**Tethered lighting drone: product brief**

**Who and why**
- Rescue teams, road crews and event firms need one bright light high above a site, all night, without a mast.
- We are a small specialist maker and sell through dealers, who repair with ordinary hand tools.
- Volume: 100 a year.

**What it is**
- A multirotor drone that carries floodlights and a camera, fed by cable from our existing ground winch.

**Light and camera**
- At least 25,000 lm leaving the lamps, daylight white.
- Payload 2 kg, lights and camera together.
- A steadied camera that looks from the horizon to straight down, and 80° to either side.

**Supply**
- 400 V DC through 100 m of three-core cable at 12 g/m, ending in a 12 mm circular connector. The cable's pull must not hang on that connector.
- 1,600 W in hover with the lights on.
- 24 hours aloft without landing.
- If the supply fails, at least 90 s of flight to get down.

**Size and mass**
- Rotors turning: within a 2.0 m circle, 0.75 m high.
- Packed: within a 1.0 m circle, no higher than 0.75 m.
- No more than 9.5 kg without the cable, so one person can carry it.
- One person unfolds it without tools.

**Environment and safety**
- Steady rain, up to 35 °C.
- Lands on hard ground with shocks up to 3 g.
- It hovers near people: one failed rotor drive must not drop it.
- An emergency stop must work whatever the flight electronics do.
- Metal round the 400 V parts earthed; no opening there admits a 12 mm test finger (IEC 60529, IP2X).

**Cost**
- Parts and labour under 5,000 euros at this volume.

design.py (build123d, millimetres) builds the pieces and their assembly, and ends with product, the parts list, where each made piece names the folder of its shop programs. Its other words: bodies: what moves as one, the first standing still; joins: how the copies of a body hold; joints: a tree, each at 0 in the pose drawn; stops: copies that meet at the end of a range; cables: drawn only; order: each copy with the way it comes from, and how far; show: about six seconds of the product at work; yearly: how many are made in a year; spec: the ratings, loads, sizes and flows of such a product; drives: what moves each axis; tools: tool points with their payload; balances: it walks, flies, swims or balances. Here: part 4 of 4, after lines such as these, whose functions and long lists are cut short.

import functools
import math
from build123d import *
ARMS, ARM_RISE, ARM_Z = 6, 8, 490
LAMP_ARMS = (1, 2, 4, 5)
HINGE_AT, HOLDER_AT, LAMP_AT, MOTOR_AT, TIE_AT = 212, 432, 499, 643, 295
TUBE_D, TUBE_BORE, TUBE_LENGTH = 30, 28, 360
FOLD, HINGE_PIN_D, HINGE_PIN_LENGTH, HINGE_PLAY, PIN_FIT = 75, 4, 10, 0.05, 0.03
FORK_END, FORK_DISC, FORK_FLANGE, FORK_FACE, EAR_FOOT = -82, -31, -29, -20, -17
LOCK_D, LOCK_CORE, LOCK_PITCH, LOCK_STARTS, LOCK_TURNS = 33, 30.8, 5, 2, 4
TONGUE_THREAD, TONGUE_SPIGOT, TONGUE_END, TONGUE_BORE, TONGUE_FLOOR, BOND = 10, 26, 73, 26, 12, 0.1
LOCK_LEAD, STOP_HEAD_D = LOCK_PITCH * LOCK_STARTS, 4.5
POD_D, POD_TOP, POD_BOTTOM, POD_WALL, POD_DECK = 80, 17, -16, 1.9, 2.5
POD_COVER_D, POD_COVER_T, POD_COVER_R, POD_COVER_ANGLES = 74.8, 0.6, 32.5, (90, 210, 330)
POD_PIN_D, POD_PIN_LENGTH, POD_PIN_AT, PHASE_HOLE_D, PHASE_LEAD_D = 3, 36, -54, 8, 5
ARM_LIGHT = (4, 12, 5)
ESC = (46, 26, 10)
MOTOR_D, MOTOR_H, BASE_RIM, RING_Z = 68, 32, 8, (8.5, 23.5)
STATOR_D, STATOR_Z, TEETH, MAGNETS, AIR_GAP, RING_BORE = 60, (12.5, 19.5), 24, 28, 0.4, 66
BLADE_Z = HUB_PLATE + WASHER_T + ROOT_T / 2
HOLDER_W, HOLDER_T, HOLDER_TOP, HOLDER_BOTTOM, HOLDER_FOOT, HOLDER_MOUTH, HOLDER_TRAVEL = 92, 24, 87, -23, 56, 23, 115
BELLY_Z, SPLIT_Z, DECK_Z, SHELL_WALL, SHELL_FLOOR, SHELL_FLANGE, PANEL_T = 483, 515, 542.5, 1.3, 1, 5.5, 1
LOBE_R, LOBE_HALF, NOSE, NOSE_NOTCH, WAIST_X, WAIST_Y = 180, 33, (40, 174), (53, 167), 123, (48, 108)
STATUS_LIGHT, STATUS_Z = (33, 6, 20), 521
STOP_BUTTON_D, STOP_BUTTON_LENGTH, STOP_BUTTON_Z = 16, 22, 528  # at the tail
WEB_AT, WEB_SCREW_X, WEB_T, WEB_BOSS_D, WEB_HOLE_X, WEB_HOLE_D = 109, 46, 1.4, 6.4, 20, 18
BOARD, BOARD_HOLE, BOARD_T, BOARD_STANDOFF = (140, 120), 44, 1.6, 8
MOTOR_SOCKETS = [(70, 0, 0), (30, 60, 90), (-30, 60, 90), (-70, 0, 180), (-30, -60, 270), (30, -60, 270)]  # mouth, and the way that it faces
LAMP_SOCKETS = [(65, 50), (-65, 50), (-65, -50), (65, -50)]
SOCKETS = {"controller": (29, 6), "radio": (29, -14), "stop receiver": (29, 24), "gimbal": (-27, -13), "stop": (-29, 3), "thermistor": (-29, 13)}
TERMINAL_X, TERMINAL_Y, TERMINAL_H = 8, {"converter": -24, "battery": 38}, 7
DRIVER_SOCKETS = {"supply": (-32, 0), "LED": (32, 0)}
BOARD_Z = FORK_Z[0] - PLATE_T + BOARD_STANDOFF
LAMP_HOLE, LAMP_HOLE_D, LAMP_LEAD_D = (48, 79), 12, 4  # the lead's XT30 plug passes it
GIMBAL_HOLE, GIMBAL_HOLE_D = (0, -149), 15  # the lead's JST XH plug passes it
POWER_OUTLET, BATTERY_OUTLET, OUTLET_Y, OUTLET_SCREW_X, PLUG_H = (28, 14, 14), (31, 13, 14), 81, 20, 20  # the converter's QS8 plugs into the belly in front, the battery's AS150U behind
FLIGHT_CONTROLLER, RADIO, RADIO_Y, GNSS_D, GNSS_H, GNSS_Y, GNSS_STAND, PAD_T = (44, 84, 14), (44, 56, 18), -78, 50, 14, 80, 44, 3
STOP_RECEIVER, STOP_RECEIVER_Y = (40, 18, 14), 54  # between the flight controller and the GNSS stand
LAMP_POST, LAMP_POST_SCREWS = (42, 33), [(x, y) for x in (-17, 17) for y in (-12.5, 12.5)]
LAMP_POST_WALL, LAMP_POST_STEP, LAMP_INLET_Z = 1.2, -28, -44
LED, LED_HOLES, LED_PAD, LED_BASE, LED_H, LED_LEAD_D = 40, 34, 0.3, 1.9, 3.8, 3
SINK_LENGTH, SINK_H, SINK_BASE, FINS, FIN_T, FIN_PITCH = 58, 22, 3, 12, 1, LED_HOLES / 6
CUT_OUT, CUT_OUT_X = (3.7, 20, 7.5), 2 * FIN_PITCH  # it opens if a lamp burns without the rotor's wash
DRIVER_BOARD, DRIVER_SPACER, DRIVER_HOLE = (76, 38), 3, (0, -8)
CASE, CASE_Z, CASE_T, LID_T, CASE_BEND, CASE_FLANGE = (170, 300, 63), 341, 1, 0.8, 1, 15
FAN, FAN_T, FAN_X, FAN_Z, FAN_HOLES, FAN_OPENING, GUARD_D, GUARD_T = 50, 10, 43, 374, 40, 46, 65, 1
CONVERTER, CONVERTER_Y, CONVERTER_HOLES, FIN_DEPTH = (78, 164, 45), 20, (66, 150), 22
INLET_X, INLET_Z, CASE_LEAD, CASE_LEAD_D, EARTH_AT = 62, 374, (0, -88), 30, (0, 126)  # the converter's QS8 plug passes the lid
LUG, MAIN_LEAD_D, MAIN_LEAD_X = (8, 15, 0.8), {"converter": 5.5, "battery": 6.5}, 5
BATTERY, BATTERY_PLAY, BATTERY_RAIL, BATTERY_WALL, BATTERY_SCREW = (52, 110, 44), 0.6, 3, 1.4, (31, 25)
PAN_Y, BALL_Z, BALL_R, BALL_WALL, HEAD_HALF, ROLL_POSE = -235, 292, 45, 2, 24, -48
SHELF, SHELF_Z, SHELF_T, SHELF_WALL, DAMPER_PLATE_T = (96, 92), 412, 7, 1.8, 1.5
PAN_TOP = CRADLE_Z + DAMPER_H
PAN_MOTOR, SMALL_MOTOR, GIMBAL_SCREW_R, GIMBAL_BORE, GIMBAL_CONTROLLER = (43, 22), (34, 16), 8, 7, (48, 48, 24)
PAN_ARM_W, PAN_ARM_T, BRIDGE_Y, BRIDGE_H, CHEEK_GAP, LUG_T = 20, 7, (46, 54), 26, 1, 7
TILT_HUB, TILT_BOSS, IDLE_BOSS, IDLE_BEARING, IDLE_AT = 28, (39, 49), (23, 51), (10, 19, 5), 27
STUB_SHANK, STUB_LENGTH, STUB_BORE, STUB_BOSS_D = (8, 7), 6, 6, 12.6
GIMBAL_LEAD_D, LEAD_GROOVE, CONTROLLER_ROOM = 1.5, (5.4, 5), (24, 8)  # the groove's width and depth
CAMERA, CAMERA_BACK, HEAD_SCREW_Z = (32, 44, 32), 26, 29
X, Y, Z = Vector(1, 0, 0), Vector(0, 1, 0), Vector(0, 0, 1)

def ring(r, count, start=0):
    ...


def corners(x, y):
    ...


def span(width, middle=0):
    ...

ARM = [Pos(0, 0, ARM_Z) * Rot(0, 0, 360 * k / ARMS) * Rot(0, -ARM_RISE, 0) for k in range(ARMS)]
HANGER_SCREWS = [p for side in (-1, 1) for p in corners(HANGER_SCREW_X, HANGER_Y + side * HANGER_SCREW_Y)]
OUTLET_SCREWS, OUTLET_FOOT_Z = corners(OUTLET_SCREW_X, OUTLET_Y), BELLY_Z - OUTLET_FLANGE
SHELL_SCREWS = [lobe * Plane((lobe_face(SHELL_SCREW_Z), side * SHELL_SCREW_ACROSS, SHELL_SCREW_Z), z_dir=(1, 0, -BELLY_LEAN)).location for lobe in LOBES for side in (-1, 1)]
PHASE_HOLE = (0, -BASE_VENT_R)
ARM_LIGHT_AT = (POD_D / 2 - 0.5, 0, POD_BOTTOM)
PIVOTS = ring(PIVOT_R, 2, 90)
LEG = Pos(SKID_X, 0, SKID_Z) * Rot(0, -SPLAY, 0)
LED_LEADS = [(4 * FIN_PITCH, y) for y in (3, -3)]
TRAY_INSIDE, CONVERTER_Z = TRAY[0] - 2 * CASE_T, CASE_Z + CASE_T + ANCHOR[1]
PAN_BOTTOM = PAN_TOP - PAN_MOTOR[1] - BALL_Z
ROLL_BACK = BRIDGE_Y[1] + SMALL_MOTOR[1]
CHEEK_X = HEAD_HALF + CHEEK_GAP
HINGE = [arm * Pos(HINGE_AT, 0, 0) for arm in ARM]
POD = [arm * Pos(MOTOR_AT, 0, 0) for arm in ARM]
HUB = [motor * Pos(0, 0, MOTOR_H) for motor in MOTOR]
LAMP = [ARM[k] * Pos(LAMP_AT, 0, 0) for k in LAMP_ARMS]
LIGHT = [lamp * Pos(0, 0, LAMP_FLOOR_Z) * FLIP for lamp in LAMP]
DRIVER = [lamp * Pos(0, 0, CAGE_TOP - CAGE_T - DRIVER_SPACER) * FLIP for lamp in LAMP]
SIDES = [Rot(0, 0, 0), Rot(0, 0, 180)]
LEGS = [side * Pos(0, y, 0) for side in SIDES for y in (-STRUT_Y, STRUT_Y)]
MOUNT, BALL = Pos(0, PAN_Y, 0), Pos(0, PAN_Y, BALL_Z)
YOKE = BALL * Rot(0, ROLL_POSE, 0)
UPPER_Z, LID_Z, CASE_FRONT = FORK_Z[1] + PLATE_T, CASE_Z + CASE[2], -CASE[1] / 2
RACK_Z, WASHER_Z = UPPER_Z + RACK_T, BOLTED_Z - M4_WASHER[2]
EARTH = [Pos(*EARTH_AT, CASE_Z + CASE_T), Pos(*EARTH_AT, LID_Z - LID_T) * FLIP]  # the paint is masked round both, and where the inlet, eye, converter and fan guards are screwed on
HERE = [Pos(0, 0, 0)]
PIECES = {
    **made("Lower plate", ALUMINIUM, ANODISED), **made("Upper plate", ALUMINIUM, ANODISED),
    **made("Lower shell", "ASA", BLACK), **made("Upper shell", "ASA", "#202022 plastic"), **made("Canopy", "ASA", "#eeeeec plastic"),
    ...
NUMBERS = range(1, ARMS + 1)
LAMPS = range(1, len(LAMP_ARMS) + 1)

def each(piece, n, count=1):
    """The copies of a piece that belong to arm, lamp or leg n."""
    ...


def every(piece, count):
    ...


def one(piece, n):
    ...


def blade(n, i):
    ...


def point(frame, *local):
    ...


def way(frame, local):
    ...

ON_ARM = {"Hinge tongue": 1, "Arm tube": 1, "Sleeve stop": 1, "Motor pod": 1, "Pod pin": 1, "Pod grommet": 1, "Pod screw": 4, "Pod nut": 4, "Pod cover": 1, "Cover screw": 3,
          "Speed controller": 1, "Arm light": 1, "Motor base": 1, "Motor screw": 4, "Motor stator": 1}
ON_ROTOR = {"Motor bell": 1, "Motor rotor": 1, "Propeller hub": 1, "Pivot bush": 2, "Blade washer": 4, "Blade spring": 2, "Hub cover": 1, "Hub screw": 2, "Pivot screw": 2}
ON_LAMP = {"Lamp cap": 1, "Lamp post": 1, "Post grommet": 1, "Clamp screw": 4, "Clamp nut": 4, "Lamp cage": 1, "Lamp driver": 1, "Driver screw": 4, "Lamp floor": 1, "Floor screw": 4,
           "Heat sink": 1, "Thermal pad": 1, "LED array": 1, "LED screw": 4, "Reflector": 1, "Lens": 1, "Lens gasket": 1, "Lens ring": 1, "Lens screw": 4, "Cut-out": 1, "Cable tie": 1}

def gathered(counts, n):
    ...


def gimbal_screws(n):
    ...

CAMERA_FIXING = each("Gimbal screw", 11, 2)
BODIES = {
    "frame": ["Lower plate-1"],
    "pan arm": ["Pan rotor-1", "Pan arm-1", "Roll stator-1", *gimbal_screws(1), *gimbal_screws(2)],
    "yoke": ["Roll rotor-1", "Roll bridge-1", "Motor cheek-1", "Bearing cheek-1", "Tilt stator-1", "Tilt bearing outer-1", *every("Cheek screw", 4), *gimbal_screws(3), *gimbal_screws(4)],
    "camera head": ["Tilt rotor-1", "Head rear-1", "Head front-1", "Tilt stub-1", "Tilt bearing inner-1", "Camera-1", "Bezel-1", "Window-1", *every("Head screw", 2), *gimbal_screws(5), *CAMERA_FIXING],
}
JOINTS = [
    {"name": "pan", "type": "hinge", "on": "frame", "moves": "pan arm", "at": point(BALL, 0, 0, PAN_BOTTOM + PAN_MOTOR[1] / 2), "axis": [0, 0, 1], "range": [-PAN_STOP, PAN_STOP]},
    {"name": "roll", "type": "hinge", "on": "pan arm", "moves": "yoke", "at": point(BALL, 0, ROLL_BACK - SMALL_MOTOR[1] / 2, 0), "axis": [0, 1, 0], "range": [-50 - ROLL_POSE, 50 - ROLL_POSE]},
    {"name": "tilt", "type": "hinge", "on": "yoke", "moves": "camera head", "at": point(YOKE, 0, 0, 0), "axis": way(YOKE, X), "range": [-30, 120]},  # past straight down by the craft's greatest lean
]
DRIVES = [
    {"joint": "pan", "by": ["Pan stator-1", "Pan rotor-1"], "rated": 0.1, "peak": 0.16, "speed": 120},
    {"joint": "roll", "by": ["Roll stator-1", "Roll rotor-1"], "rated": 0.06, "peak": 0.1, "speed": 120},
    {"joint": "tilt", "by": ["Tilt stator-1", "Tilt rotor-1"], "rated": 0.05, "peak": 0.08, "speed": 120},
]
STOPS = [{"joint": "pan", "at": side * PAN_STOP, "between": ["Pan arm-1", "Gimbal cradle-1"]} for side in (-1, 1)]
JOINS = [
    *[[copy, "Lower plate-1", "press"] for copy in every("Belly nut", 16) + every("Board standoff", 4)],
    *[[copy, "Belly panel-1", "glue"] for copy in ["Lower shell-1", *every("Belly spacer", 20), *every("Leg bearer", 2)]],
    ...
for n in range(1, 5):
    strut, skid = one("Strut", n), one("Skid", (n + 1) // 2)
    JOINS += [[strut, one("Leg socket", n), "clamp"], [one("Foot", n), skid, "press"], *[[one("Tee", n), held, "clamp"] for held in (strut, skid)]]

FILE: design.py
for n, hinge, hub in zip(NUMBERS, HINGE, HUB):
    arm, fork, tongue, sleeve, pod = f"arm {n}", one("Root fork", n), one("Hinge tongue", n), one("Lock sleeve", n), one("Motor pod", n)
    BODIES |= {arm: gathered(ON_ARM, n), f"sleeve {n}": [sleeve], f"rotor {n}": gathered(ON_ROTOR, n), f"holder {n}": [one("Blade holder", n)]}
    JOINTS += [
        {"name": f"fold {n}", "type": "hinge", "on": "frame", "moves": arm, "at": point(hinge, 0, 0, 0), "axis": way(hinge, Y), "range": [0, FOLD],
         "after": {f"lock {n}": 360 * LOCK_TURNS}, "holds_by": [sleeve, fork]},
        {"name": f"lock {n}", "type": "screw", "on": arm, "moves": f"sleeve {n}", "at": point(hinge, TONGUE_SPIGOT, 0, 0), "axis": way(hinge, X), "pitch": LOCK_LEAD,
         "range": [0, 360 * LOCK_TURNS]},
        {"name": f"rotor {n}", "type": "hinge", "on": arm, "moves": f"rotor {n}", "at": point(hub, 0, 0, -MOTOR_H / 2), "axis": way(hub, Z * (1 if n % 2 else -1))},
        {"name": f"holder {n}", "type": "slide", "on": arm, "moves": f"holder {n}", "at": point(hinge, HOLDER_AT - HINGE_AT, 0, 0), "axis": way(hinge, -X),
         "range": [0, HOLDER_TRAVEL], "loose": True},
    ]
    DRIVES += [{"joint": f"rotor {n}", "by": [one("Motor stator", n), one("Motor rotor", n)], "rated": 0.7, "peak": 1.3, "speed": 33000}]
    STOPS += [{"joint": f"fold {n}", "at": angle, "between": [tongue, fork]} for angle in (0, FOLD)]
    STOPS += [{"joint": f"lock {n}", "at": 0, "between": [sleeve, fork]}, {"joint": f"lock {n}", "at": 360 * LOCK_TURNS, "between": [sleeve, one("Sleeve stop", n)]}]
    for i, (letter, (x, y)) in enumerate(zip("ab", PIVOTS)):
        name = f"blade {n}{letter}"
        BODIES[name] = [blade(n, i)]
        JOINTS += [{"name": name, "type": "hinge", "on": f"rotor {n}", "moves": name, "at": point(hub, x, y, BLADE_Z), "axis": way(hub, Z * (1 if i else -1)), "range": [0, 180],
                    "holds_by": [each("Blade washer", n, 4)[2 + i], blade(n, i)]}]
        STOPS += [{"joint": name, "at": angle, "between": [blade(n, i), one("Propeller hub", n)]} for angle in (0, 180)]
    JOINS += [
        *[[pin, fork, "press"] for pin in each("Hinge pin", n, 2)], [tongue, one("Arm tube", n), "glue"], [pod, one("Arm tube", n), "clamp"], [one("Pod pin", n), pod, "press"],
        [one("Lock ring", n), fork, "snap"],  # the ring is stretched into its groove
        [one("Speed controller", n), one("Pod cover", n), "glue"], [one("Arm light", n), pod, "glue"], [one("Pod grommet", n), pod, "snap"],
    ]
for n, k in zip(LAMPS, LAMP_ARMS):
    BODIES[f"arm {k + 1}"] += gathered(ON_LAMP, n)
    JOINS += [[one(piece, n), one("Arm tube", k + 1), how] for piece, how in (("Lamp cap", "clamp"), ("Lamp post", "clamp"), ("Cable tie", "tie"))]
    JOINS += [[one("Cut-out", n), one("Heat sink", n), "glue"], [one("Post grommet", n), one("Lamp post", n), "snap"]]


def put(names, source=Z, travel=40, frame=HERE[0], **more):
    return {"put": [names] if isinstance(names, str) else names, "from": way(frame, source), "travel": travel, **more}


def group(name, first, *steps):
    return {"group": name, "steps": [{"put": [first]}, *steps]}


def leg_steps():
    steps = [put(every("Leg socket", 4), -Z), put(every("Bearer sleeve", 4), -Z, 15), put(every("Belly washer", 8) + each("Belly washer", 5, 4), -Z, 10),
             put(every("Belly screw", 8) + every("Bearer screw", 4), -Z, 25)]
    for n, leg in enumerate(LEGS, 1):
        steps += [put(one("Strut", n), -Z, 60, leg * LEG), put(one("Socket nut", n), Y, 10, leg), put(one("Socket screw", n), -Y, 20, leg)]
    for side in (1, 2):
        frame, pair = SIDES[side - 1] * LEG, (2 * side - 1, 2 * side)
        steps += [put(each("Tee", side, 2), -Z, 30, frame), put(one("Skid", side), Y, 340, frame), put(one("Foot", pair[0]), -Y, 90, frame), put(one("Foot", pair[1]), Y, 90, frame),
                  put(each("Tee nut", side, 6), -X, 15, frame), put(each("Tee screw", side, 4) + each("Tee bolt", side, 2), X, 30, frame)]
    return steps


def hanger_steps():
    """Washers and screws come in sideways, above the ledges."""
    steps = [put(every("Hanger", 4), -Z)]
    for piece in ("Belly washer", "Belly screw"):
        for side in (-1, 1):
            names = [copy for copy, (x, _) in zip(each(piece, 2, 8), HANGER_SCREWS) if x * side > 0]
            steps += [{"put": names, "path": [[0, 0, -65], [-side * 30, 0, 0], [0, 0, -110]]}]
    return steps


def arm_steps(n):
    def add(piece, source, travel=30, count=1):
        return put(each(piece, n, count), source, travel, HINGE[n - 1])

    def join(name, source, travel):
        return put(f"@{name} {n}", source, travel, HINGE[n - 1])

    pins, frame = each("Hinge pin", n, 2), HINGE[n - 1]
    return [
        group(f"cover {n}", one("Pod cover", n), add("Speed controller", Z)),
        group(f"pod {n}", one("Motor pod", n), add("Arm light", X, 10), add("Pod grommet", Z, 10), put([one(f"Motor {part}", n) for part in ("base", "stator", "rotor", "bell")], Z, 20, frame),
              add("Motor screw", -Z, 45, 4), join("cover", -Z, 20), add("Cover screw", -Z, 10, 3)),
        add("Lock ring", X, 40), add("Hinge tongue", X), put(pins[0], -Y, 15, frame), put(pins[1], Y, 15, frame),
        put(one("Lock sleeve", n), X, 110, frame, lead=LOCK_LEAD, at=point(frame, 0, 0, 0)), add("Arm tube", X, 55), add("Sleeve stop", -Z, 10),
        join("pod", X, 70), add("Pod pin", -Z, 45), add("Pod nut", -Z, 20, 4), add("Pod screw", Z, 30, 4),
    ]


def lamp_steps(n):
    def add(piece, source, travel=30):
        return put(each(piece, n, ON_LAMP[piece]), source, travel, LAMP[n - 1])

    return [
        group(f"lens {n}", one("Lens ring", n), add("Lens gasket", Z), add("Lens", Z), add("Reflector", Z)),
        group(f"light {n}", one("Heat sink", n), add("Cut-out", Z), add("Thermal pad", -Z), add("LED array", -Z), add("LED screw", -Z), add("Lamp floor", -Z),
              put(f"@lens {n}", -Z, 20, LAMP[n - 1]), add("Lens screw", -Z)),
        group(f"lamp {n}", one("Lamp post", n), add("Lamp cage", -Z), add("Lamp driver", -Z, 60), add("Driver screw", -Z, 70), add("Post grommet", -X, 10),
              put(f"@light {n}", -Z, 40, LAMP[n - 1]), add("Floor screw", -Z)),
        put(f"@lamp {n}", -Z, 30, LAMP[n - 1]), add("Lamp cap", Z),
        *[{"put": each("Clamp nut", n, 4)[i::2], "path": [way(LAMP[n - 1], -Z * 8), way(LAMP[n - 1], Y * side * 50)]} for i, side in enumerate((-1, 1))],
        add("Clamp screw", Z, 40), {"put": [one("Cable tie", n)], "in_place": "tied"},
    ]


def propeller_steps(n):
    frame, washers = HUB[n - 1], each("Blade washer", n, 4)
    layers = [each("Pivot bush", n, 2), washers[:2], [blade(n, 0), blade(n, 1)], washers[2:], each("Blade spring", n, 2), one("Hub cover", n), each("Pivot screw", n, 2)]
    return [group(f"propeller {n}", one("Propeller hub", n), *[put(layer, Z, 30, frame) for layer in layers]), put(f"@propeller {n}", Z, 30, frame), put(each("Hub screw", n, 2), Z, 30, frame),
            {"put": [one("Blade holder", n)], "path": [way(frame, -X * HOLDER_TRAVEL), way(frame, Z * 60)]}]


def from_both_sides(counts, inside=False):
    return [put(gathered(counts, n), X * side * (-1 if inside else 1), 30) for n, side in ((1, 1), (2, -1))]


CONVERTER_STEPS = [
    group("battery box", "Battery box-1", put("Battery pad-1", Y, 125)),
    group("lid", "Converter lid-1", put("Earth screw-1", Z, 15), put("Earth lug-2", -Z, 15), put("Earth nut-2", -Z, 15), put("@battery box"), put(every("Battery screw", 4), -Z, 15),
          put("Fin pad-1", -Z, 70), put("Lid grommet-1", Z, 10)),
    group("converter", "Converter tray-1", *from_both_sides({"Case nut": 3, "Thumb nut": 2}, inside=True), put("Earth stud-1", -Z, 15), put("Earth lug-1", Z, 15), put("Earth nut-1", Z, 15),
          put("Tether inlet-1", Y, 30), put("Inlet nut-1", -Y, 25), put(every("Fan", 2), Y, 20), put(every("Fan guard", 2), -Y, 10), put(every("Fan screw", 8), -Y, 20), put(every("Fan nut", 8), Y, 10),
          put(["Anchor bar-1", "Air baffle-1", *every("Converter spacer", 4)], Z, 70), put("Converter-1", Z, 70), put(every("Converter screw", 4) + ["Tether eye-1"], -Z, 25), put("@lid", Z, 70),
          *from_both_sides({"Case screw": 2, "Case stop": 1, "Anchor screw": 1})),
    put("@converter", Y, 320), *from_both_sides({"Thumb screw": 2}),
]
BATTERY_STEPS = [
    put("Battery-1", Y, 220), {"put": ["Battery strap-1"], "in_place": "tied"},
    *[{"put": [f"{name} plug-1"], "path": [way(side, move) for move in (-Z * 15, -Y * 42, X * 200)]} for name, side in zip(("Power", "Battery"), SIDES)],
]
CAMERA_STEPS = [
    group("head front", "Head front-1", put("Window-1", -Y, 15, YOKE), put("Bezel-1", -Y, 15, YOKE), put("Tilt stub-1", X, 15, YOKE)),
    group("head", "Head rear-1", put(["Tilt rotor-1", "Tilt stator-1"], -X, 20, YOKE), put(gimbal_screws(5), X, 60, YOKE), put("Camera-1", -Y, 70, YOKE), put(CAMERA_FIXING, Y, 25, YOKE),
          put("@head front", -Y, 70, YOKE), put(every("Head screw", 2), Y, 50, YOKE), put("Motor cheek-1", -X, 35, YOKE), put(gimbal_screws(4), -X, 15, YOKE)),
    group("cheek", "Bearing cheek-1", put(["Tilt bearing outer-1", "Tilt bearing inner-1"], -X, 30, YOKE)),
    group("ball", "Roll bridge-1", put(["Roll stator-1", "Roll rotor-1"], Y, 20), put(gimbal_screws(3), -Y, 15), put("@head", -X, 110, YOKE), put(each("Cheek screw", 1, 2), -X, 20, YOKE),
          put("@cheek", X, 35, YOKE), put(each("Cheek screw", 2, 2), X, 20, YOKE)),
    group("gimbal", "Damper plate-1", put(["Pan stator-1", "Pan rotor-1"], -Z), put(every("Pan screw", 4), Z, 15), put(every("Damper", 4), -Z), put("Gimbal cradle-1", -Z),
          put(every("Gimbal pillar", 4), Z, 30), put(every("Cradle screw", 4), -Z, 15),
          put("Pan arm-1", -Z), put(gimbal_screws(1), -Z, 15), put("@ball", -Y, 90), put(gimbal_screws(2), Y, 15), put("Gimbal controller-1", Z, 50)),
    put("Camera shelf-1", -Z), put(every("Shelf screw", 2), -Z, 20), put("Gimbal top plate-1", -Z), put(every("Shelf bolt", 5), -Z, 20), put(every("Shelf nut", 5), Z, 10),
    put("@gimbal", -Z, 60), put(every("Pillar screw", 4), Z, 20),
]
# Each lead is threaded by its plug as its unit goes on, and plugged in from above; the avionics rack then covers the power board.
ORDER = [
    {"put": ["Lower plate-1"]}, put(every("Belly nut", 16) + every("Board standoff", 4), Z, 15),
    put(every("Root fork", ARMS) + every("Frame web", ARMS)), put(every("Fork screw", 12) + every("Web screw", 12), -Z, 15),
    put("Power board-1"), put(every("Board screw", 4)),
    group("upper plate", "Upper plate-1", put(every("Rack nut", 4) + every("Nose pillar", 4), -Z, 10), put(every("Nose screw", 4), Z, 10)),
    put("@upper plate"), put(each("Fork screw", 3, ARMS) + each("Web screw", 2, 12), Z, 15),
    group("lower shell", "Belly panel-1", put("Lower shell-1"), put([*every("Belly spacer", 20), *every("Leg bearer", 2)]),
          put(["Power socket-1", "Battery socket-1"], -Z), put(every("Outlet screw", 4), Z, 20)), put("@lower shell", -Z),
    *leg_steps(), *hanger_steps(),
    group("upper shell", "Upper shell-1", put("Status light-1", -Y, 15), put("Stop button-1", Y, 30), put("Button nut-1", -Y, 30)), put("@upper shell", Z, 60),
    *[put(one("Shell screw", n), Z, 10, place) for n, place in enumerate(SHELL_SCREWS, 1)], put(every("Canopy post", ARMS), Z, 30),
    put("Camera bracket-1", -Z), put(every("Bracket washer", 4), -Z, 15), put(every("Bracket screw", 4), -Z, 35),
    *CONVERTER_STEPS, *CAMERA_STEPS, *[step for n in NUMBERS for step in arm_steps(n)], *[step for n in LAMPS for step in lamp_steps(n)], put(every("Lamp grommet", 4), -Z, 10),
    group("avionics", "Avionics rack-1", put(["Controller pad-1", "Radio-1", "Stop receiver-1", "GNSS stand-1"]), put(every("Stand screw", 2), -Z, 15), put(["Flight controller-1", "GNSS receiver-1"])),
    put("@avionics"), put(every("Rack screw", 4), Z, 25),
    put("Canopy-1", Z, 70), put(every("Canopy screw", ARMS), Z, 15), *[step for n in NUMBERS for step in propeller_steps(n)], *BATTERY_STEPS,
]


def run(body, frame, *points):
    return [(body, Vector(point(frame, *p))) for p in points]


def cable(d, *runs, finish="black rubber"):
    """At each point it heads midway between the stretches before and after."""
    stops = [stop for stretch in runs for stop in stretch]
    headings = [(b[1] - a[1]).normalized() for a, b in zip(stops, stops[1:])]
    return {"d": d, "finish": finish, "through": [[body, list(p), list((u + v).normalized())] for (body, p), u, v in zip(stops, headings[:1] + headings, headings + headings[-1:])]}


def fixed(*points):
    return run("frame", HERE[0], *points)


BOARD_TOP = BOARD_Z + BOARD_T


def socket(place, height=9):
    return fixed((*place, BOARD_TOP), (*place, BOARD_TOP + height))


GIMBAL_TOP, GROOVE_Z, GROOVE_Y = PAN_TOP + DAMPER_PLATE_T + CONTROLLER_ROOM[1], PAN_BOTTOM - LEAD_GROOVE[1] / 2, ROLL_BACK + 6 - LEAD_GROOVE[1] / 2
PAN_ARM_WAY = [(0, PAN_BOTTOM + 9), (0, PAN_BOTTOM + 4), (1.6, PAN_BOTTOM - 0.8), (7, GROOVE_Z), (36, GROOVE_Z), (44, GROOVE_Z - 2.5), (GROOVE_Y - 2.5, 29), (GROOVE_Y, 21),
               (GROOVE_Y, 7), (GROOVE_Y - 1.8, 1.6), (ROLL_BACK - 3, 0)]


def down_the_pan_arm(x, out):
    """From the gimbal's controller through the pan motor, along the arm's groove and into the roll motor, at a place in the bundle."""
    points = [Vector(0, y, z) for y, z in PAN_ARM_WAY]
    normals = [X.cross(b - a).normalized() for a, b in zip(points[:1] + points, points[1:] + points[-1:])]
    return fixed((x, PAN_Y + out, GIMBAL_TOP), (x, PAN_Y + out, PAN_TOP - 5)) + run("pan arm", BALL, *[tuple(p + X * x + n * out) for p, n in zip(points, normals)])


def along_the_bridge(side, z):
    across, back = CHEEK_X + LEAD_GROOVE[1] / 2, BRIDGE_Y[0] + LEAD_GROOVE[1] / 2
    bridge = [(0.8, BRIDGE_Y[1] + 1), (2.4, back + 1.6), (7, back), (across - 6, back), (across - 1.6, back - 1.6), (across, back - 6), (across, 31)]
    return run("yoke", YOKE, *[(side * x, y, z) for x, y in bridge])


# Supply rails
#   400 V, 5 A     tether inlet -> converter, through its input fuse; the earth core goes to a stud in the tray, and on to a screw in the lid
#   25 V, 80 A     converter -> plug in the belly (QS8, 2 x 10 AWG) -> screw terminals on the power board; 64 A in hover with the lamps lit; both fans, 0.2 A, from the converter
#   22 V, 150 A    battery -> plug in the belly (AS150U, 2 x 8 AWG) -> screw terminals -> shunt -> ideal diode U4. The converter holds 80 A and lets its voltage fall, so the battery
#                  adds what is missing, up to the 228 A of all drives at their peak, or gives two minutes of hover without the tether. Nothing flows back into it: it is
#                  charged and balanced on the ground. The flight controller reads its voltage, its current and its thermistor.
#   25 V, 36 A     power board, through a 40 A fuse and a switch for each arm -> speed controller (XT60, 2 x 14 AWG and three signal cores in one braid) -> three phases of
#                  its motor, and 5 V for its arm light; 9 A in hover; sensorless, no brake; each reports its current to the flight controller
#   25 V, 10 A     power board, through fuses F1 to F4 and switches Q1 to Q4 -> four lamp drivers (XT30, JST VH) -> 18 V, 3 A through its cut-out to each LED array
#   5 V, 1 A       U1 on the power board, fused -> flight controller -> satellite receiver and status light
#   12 V, 0.5 A    U2, fused -> radio
#   25 V, 0.02 A   power board, fused -> stop receiver
#   12 V, 2.5 A    U3, fused -> gimbal controller (JST XH) -> pan, roll and tilt motors with their encoders, and camera, which has a data lead for its inertial sensor and zoom
#   Stop           the button at the tail, the radio's switched output and the stop receiver's contact lie in series. Any of them opens the six arms' switches, whatever the
#                  flight controller does, on the battery too; the ground station's stop works the radio's output and cuts the 400 V, and a hand transmitter works the receiver.
RED, CONTROLLER_TOP, RADIO_TOP = "red rubber", RACK_Z + PAD_T + FLIGHT_CONTROLLER[2], RACK_Z + RADIO[2]
POLES, EARTHED = ((-1, RED), (1, "black rubber")), "#7ab41e rubber"
CONVERTER_ENDS, LEAD_Z = span(CONVERTER[1], CONVERTER_Y), CONVERTER_Z + 10
LUG_ENDS, INLET_END = [point(stud, LUG[1], 0, 2) for stud in EARTH], -CASE_FRONT - 20
PLUG_Z, OUTLET_Z, TERMINAL_Z = OUTLET_FOOT_Z - PLUG_H, OUTLET_FOOT_Z + POWER_OUTLET[2], BOARD_TOP + TERMINAL_H


def battery_to_plug(x):
    return fixed((x, BATTERY[1] / 2, LID_Z + 14), (x, 68, LID_Z + 17), (x, OUTLET_Y - 2, LID_Z + 31), (x, OUTLET_Y, LID_Z + 46), (x, OUTLET_Y, PLUG_Z))


def outlet_to_terminal(side, name):
    x, end = side * TERMINAL_X, math.copysign(1, TERMINAL_Y[name])
    return fixed((side * MAIN_LEAD_X, end * OUTLET_Y, OUTLET_Z), (side * MAIN_LEAD_X, end * (OUTLET_Y - 4), 511), (x, end * (OUTLET_Y - 18), 519), (x, TERMINAL_Y[name], TERMINAL_Z))


CABLES = [
    cable(5, fixed((INLET_X, INLET_END, INLET_Z), (INLET_X - 6, 120, INLET_Z - 2), (34, 116, LEAD_Z + 2), (22, CONVERTER_ENDS[1], LEAD_Z)), finish="orange rubber"),
    cable(2, fixed((INLET_X - 2, INLET_END, INLET_Z - 2), (54, 125, 362), (38, 126, 348), LUG_ENDS[0]), finish=EARTHED),
    cable(2, fixed(LUG_ENDS[0], (30, 134, 352), (24, 140, 372), (30, 134, 392), LUG_ENDS[1]), finish=EARTHED),
    cable(2, battery_to_plug(12), finish="white rubber"),
    cable(2, fixed((-12, OUTLET_Y, OUTLET_Z), (-15, 76, 512), (-19, 58, 521), (-25, 26, 520)), socket(SOCKETS["thermistor"], 8)[::-1], finish="white rubber"),
    cable(4, socket(SOCKETS["controller"]), fixed((33, 6, 530), (32, 6, 551), (21, 6, 558), (11, 6, CONTROLLER_TOP - 4)), finish="grey rubber"),
    cable(3, socket(SOCKETS["radio"]), fixed((32, -30, 528), (32, -55, 546), (24, -68, 555), (12, RADIO_Y, RADIO_TOP)), finish=RED),
    cable(3, socket(SOCKETS["stop receiver"]), fixed((33, 32, 530), (32, 46, 549), (22, 53, 556), (11, STOP_RECEIVER_Y, RACK_Z + STOP_RECEIVER[2])), finish=RED),
    cable(3, fixed((11, RADIO_Y + 20, RADIO_TOP), (11, -50, 557), (11, -36, 556), (11, -30, CONTROLLER_TOP - 4)), finish="grey rubber"),
    cable(3, fixed((0, GNSS_Y - GNSS_D / 2, RACK_Z + GNSS_STAND + 4), (4, 42, 575), (11, 31, 559), (11, 30, CONTROLLER_TOP - 4))),
    cable(4, socket(SOCKETS["gimbal"], 10), fixed((-24, -32, 523), (-WEB_HOLE_X, -80, 516), (-WEB_HOLE_X, -WEB_AT, 512), (-10, -132, 506), (0, -145, 495), (*GIMBAL_HOLE, BELLY_Z + 1),
                                                  (0, -166, 469), (0, -183, 447), (0, -204, 422), (0, PAN_Y + 25, SHELF_Z - 3), (0, PAN_Y + 21, 400),
                                                  (0, PAN_Y + 16, PAN_TOP + DAMPER_PLATE_T + GIMBAL_CONTROLLER[2]))),
]
BUNDLE = ring(GIMBAL_LEAD_D + 0.05, 6, 30)
for i, (side, colour) in enumerate(POLES):
    x, z = side * MAIN_LEAD_X, side * 0.8
    CABLES += [
        cable(MAIN_LEAD_D["converter"], fixed((x, CONVERTER_ENDS[0], LEAD_Z), (x, -76, LEAD_Z + 4), (x, CASE_LEAD[1] + 1, LEAD_Z + 19), (x, CASE_LEAD[1], LID_Z - 6), (x, CASE_LEAD[1], LID_Z + 12),
                                              (x, -OUTLET_Y - 1, 448), (x, -OUTLET_Y, PLUG_Z)), finish=colour),
        cable(MAIN_LEAD_D["battery"], battery_to_plug(x), finish=colour),
        *[cable(d, outlet_to_terminal(side, name), finish=colour) for name, d in MAIN_LEAD_D.items()],
        cable(1.6, fixed((side, NOSE[1] - STOP_BUTTON_LENGTH, STOP_BUTTON_Z), (side - 6, 138, 521), (side - WEB_HOLE_X, WEB_AT, 512), (side - 25, 70, 523), (side - 33, 20, 523)),
              socket((SOCKETS["stop"][0] + side, SOCKETS["stop"][1]))[::-1], finish=colour),
        cable(2, fixed((-8 + side, STATUS_LIGHT[1] / 2 + 2 - NOSE[1], STATUS_Z), (-8 + side, -154, 522), (-11 + side, -140, 531), (-26 + side, -130, 536), (-31 + side, -110, 539),
                       (-30 + side, -55, 549), (-18 + side, -34, 556), (-11 + side, -30, CONTROLLER_TOP - 4)), finish=colour),
        *[cable(1.6, fixed((way_out * (FAN_X - 24), CASE_FRONT + CASE_T + FAN_T, FAN_Z - 15 + side), (way_out * 18, -100, 356 + side), (way_out * 18, CONVERTER_ENDS[0], LEAD_Z + side)), finish=colour)
          for way_out in (-1, 1)],
        # Each gimbal motor has a bundle of fine cores for its phases, and one for its encoder.
        cable(GIMBAL_LEAD_D, fixed((side * 2.2, PAN_Y - 5, GIMBAL_TOP), (side * 2.2, PAN_Y - 2, PAN_TOP + 2), (side * 2.2, PAN_Y - 2.4, PAN_TOP - 4)), finish=colour),
        cable(GIMBAL_LEAD_D, down_the_pan_arm(*BUNDLE[1 + 3 * i]), run("pan arm", BALL, (0, ROLL_BACK - 7, -side * GIMBAL_BORE / 2)), finish=colour),
        cable(GIMBAL_LEAD_D, down_the_pan_arm(*BUNDLE[3 - i]), along_the_bridge(-1, z), run("yoke", YOKE, (-31, 23, z), (-35, SMALL_MOTOR[0] / 2, z)), finish=colour),
    ]
# The camera's supply, video and data leads cross the tilt on its axis, inside the stub, and only twist.
for place, step, colour in zip((BUNDLE[5], (0, 0), BUNDLE[0]), (-1, 0, 1), (RED, "black rubber", "grey rubber")):
    z = step * (GIMBAL_LEAD_D + 0.05)
    CABLES += [cable(GIMBAL_LEAD_D, down_the_pan_arm(*place), along_the_bridge(1, z), run("yoke", YOKE, (29.5, 24, z), (36, 15, z), (38, 7, z), (36.6, 1.6, z), (IDLE_AT + STUB_LENGTH - 1, 0, z)),
                     run("camera head", YOKE, (IDLE_AT - STUB_SHANK[1], 0, z), (CAMERA[0] / 2, 0, z)), finish=colour)]
for n, hinge, pod, (x, y, angle) in zip(NUMBERS, HINGE, POD, MOTOR_SOCKETS):
    arm, esc_z = f"arm {n}", POD_BOTTOM + POD_COVER_T + 4
    CABLES += [
        cable(8, run("frame", Pos(x, y, BOARD_TOP) * Rot(0, 0, angle), (-10, 0, 4), (2, 0, 4.5)), run("frame", hinge, (-108, 0, 6), (FORK_END, 0, 3.5), (-45, 0, -0.5), (FORK_FACE, 0, 0)),
              run(arm, hinge, (TONGUE_FLOOR, 0, 0), (TONGUE_END, 0, 0), (150, -4, -6)), run(arm, pod, (-90, -7, -2), (POD_PIN_AT, -7, -3), (-38, -4, -6), (-ESC[0] / 2, 0, esc_z)), finish=RED),
        cable(PHASE_LEAD_D, run(arm, pod, (10, -ESC[1] / 2, esc_z), (6, -22, -6), (*PHASE_HOLE, 8), (*PHASE_HOLE, POD_TOP + STATOR_Z[0] - 2.5)), finish="yellow rubber"),
        *[cable(1.2, run(arm, pod, (ESC[0] / 2, side, esc_z), (30, side, -11.5), (ARM_LIGHT_AT[0] - ARM_LIGHT[0] / 2, side, ARM_LIGHT_AT[2] + 3)), finish=colour) for side, colour in POLES],
    ]
for k, lamp, light, driver, place, hole in zip(LAMP_ARMS, LAMP, LIGHT, DRIVER, LAMP_SOCKETS, corners(*LAMP_HOLE)):
    arm, (sx, sy) = f"arm {k + 1}", (math.copysign(1, v) for v in hole)
    CABLES += [
        cable(LAMP_LEAD_D, socket(place, 10), fixed((sx * 62, sy * 60, 523), (sx * 56, sy * 71, 514), (sx * 50, sy * 77, 500), (*hole, BELLY_Z + 4), (*hole, BELLY_Z - 3),
                                                    (sx * 54, sy * 94, BELLY_Z - 12)), run("frame", ARM[k], (140, 0, -33), (190, 0, -35)),
              run(arm, ARM[k], (255, 0, -30), (TIE_AT, 0, -TUBE_D / 2 - 3), (345, 0, -29), (HOLDER_AT, 0, -38)),
              run(arm, lamp, (-36, 0, LAMP_INLET_Z), (-LAMP_POST[0] / 2 + 3, 0, LAMP_INLET_Z), (-5, 4, LAMP_INLET_Z - 6)),
              run(arm, driver, (*DRIVER_HOLE, -5), (*DRIVER_HOLE, 3), (-7, -7, 14), (-23, -3, 16), (*DRIVER_SOCKETS["supply"], BOARD_T))),
        cable(1.6, run(arm, driver, (DRIVER_SOCKETS["LED"][0], 2, BOARD_T), (30, 8, 14)), run(arm, light, (CUT_OUT_X + 1, 24, -SINK_H - 4), (CUT_OUT_X, 20, -12), (CUT_OUT_X, CUT_OUT[1] / 2, -8.5)), finish=RED),
    ]
    starts = [run(arm, light, (CUT_OUT_X, CUT_OUT[1] / 2, -5), (CUT_OUT_X, 25, -8), (CUT_OUT_X, 28, -SINK_H - 1), (18, 16, -SINK_H - 6)), run(arm, driver, (DRIVER_SOCKETS["LED"][0], -2, BOARD_T), (30, -3, 12))]
    CABLES += [cable(1.6, start, run(arm, light, (x, y, -SINK_H), (x, y, -1), (LED / 2, y, 1.4)), finish=colour) for start, (x, y), (_, colour) in zip(starts, LED_LEADS, POLES)]


def all_arms(joint, value):
    return {joint.format(n): value for n in NUMBERS}


def spin(turns):
    return all_arms("rotor {}", 360 * turns)


product = {
    "name": "DOST-II tethered lighting hexacopter",
    "yearly": 100,
    "pieces": PIECES,
    "bodies": BODIES,
    "joins": JOINS,
    "joints": JOINTS,
    "stops": STOPS,
    "drives": DRIVES,
    "tools": [{"on": "Lower plate-1", "at": [0, 0, BELLY_Z], "payload_kg": 2}],
    "balances": True,
    "cables": CABLES,
    "order": ORDER,
    "show": [
        {"move": all_arms("lock {}", 360 * LOCK_TURNS), "seconds": 0.5}, {"move": all_arms("fold {}", FOLD), "seconds": 0.9},
        {"move": all_arms("fold {}", 0), "seconds": 0.9}, {"move": all_arms("lock {}", 0), "seconds": 0.5},
        {"move": all_arms("holder {}", HOLDER_TRAVEL), "seconds": 0.4},
        {"move": {**all_arms("blade {}a", 90), **all_arms("blade {}b", 90), "roll": -ROLL_POSE}, "seconds": 0.8},
        {"light": True, "seconds": 0.3},
        {"move": {**spin(3), "pan": -60, "tilt": 45}, "seconds": 1.5, "steady": True},
        {"move": {**spin(8), "pan": 60, "tilt": 85}, "seconds": 2, "steady": True},
    ],
    "spec": {"size": [1340, 1190, None], "grams": 8200, "volts": 400, "watts": 1600},
}
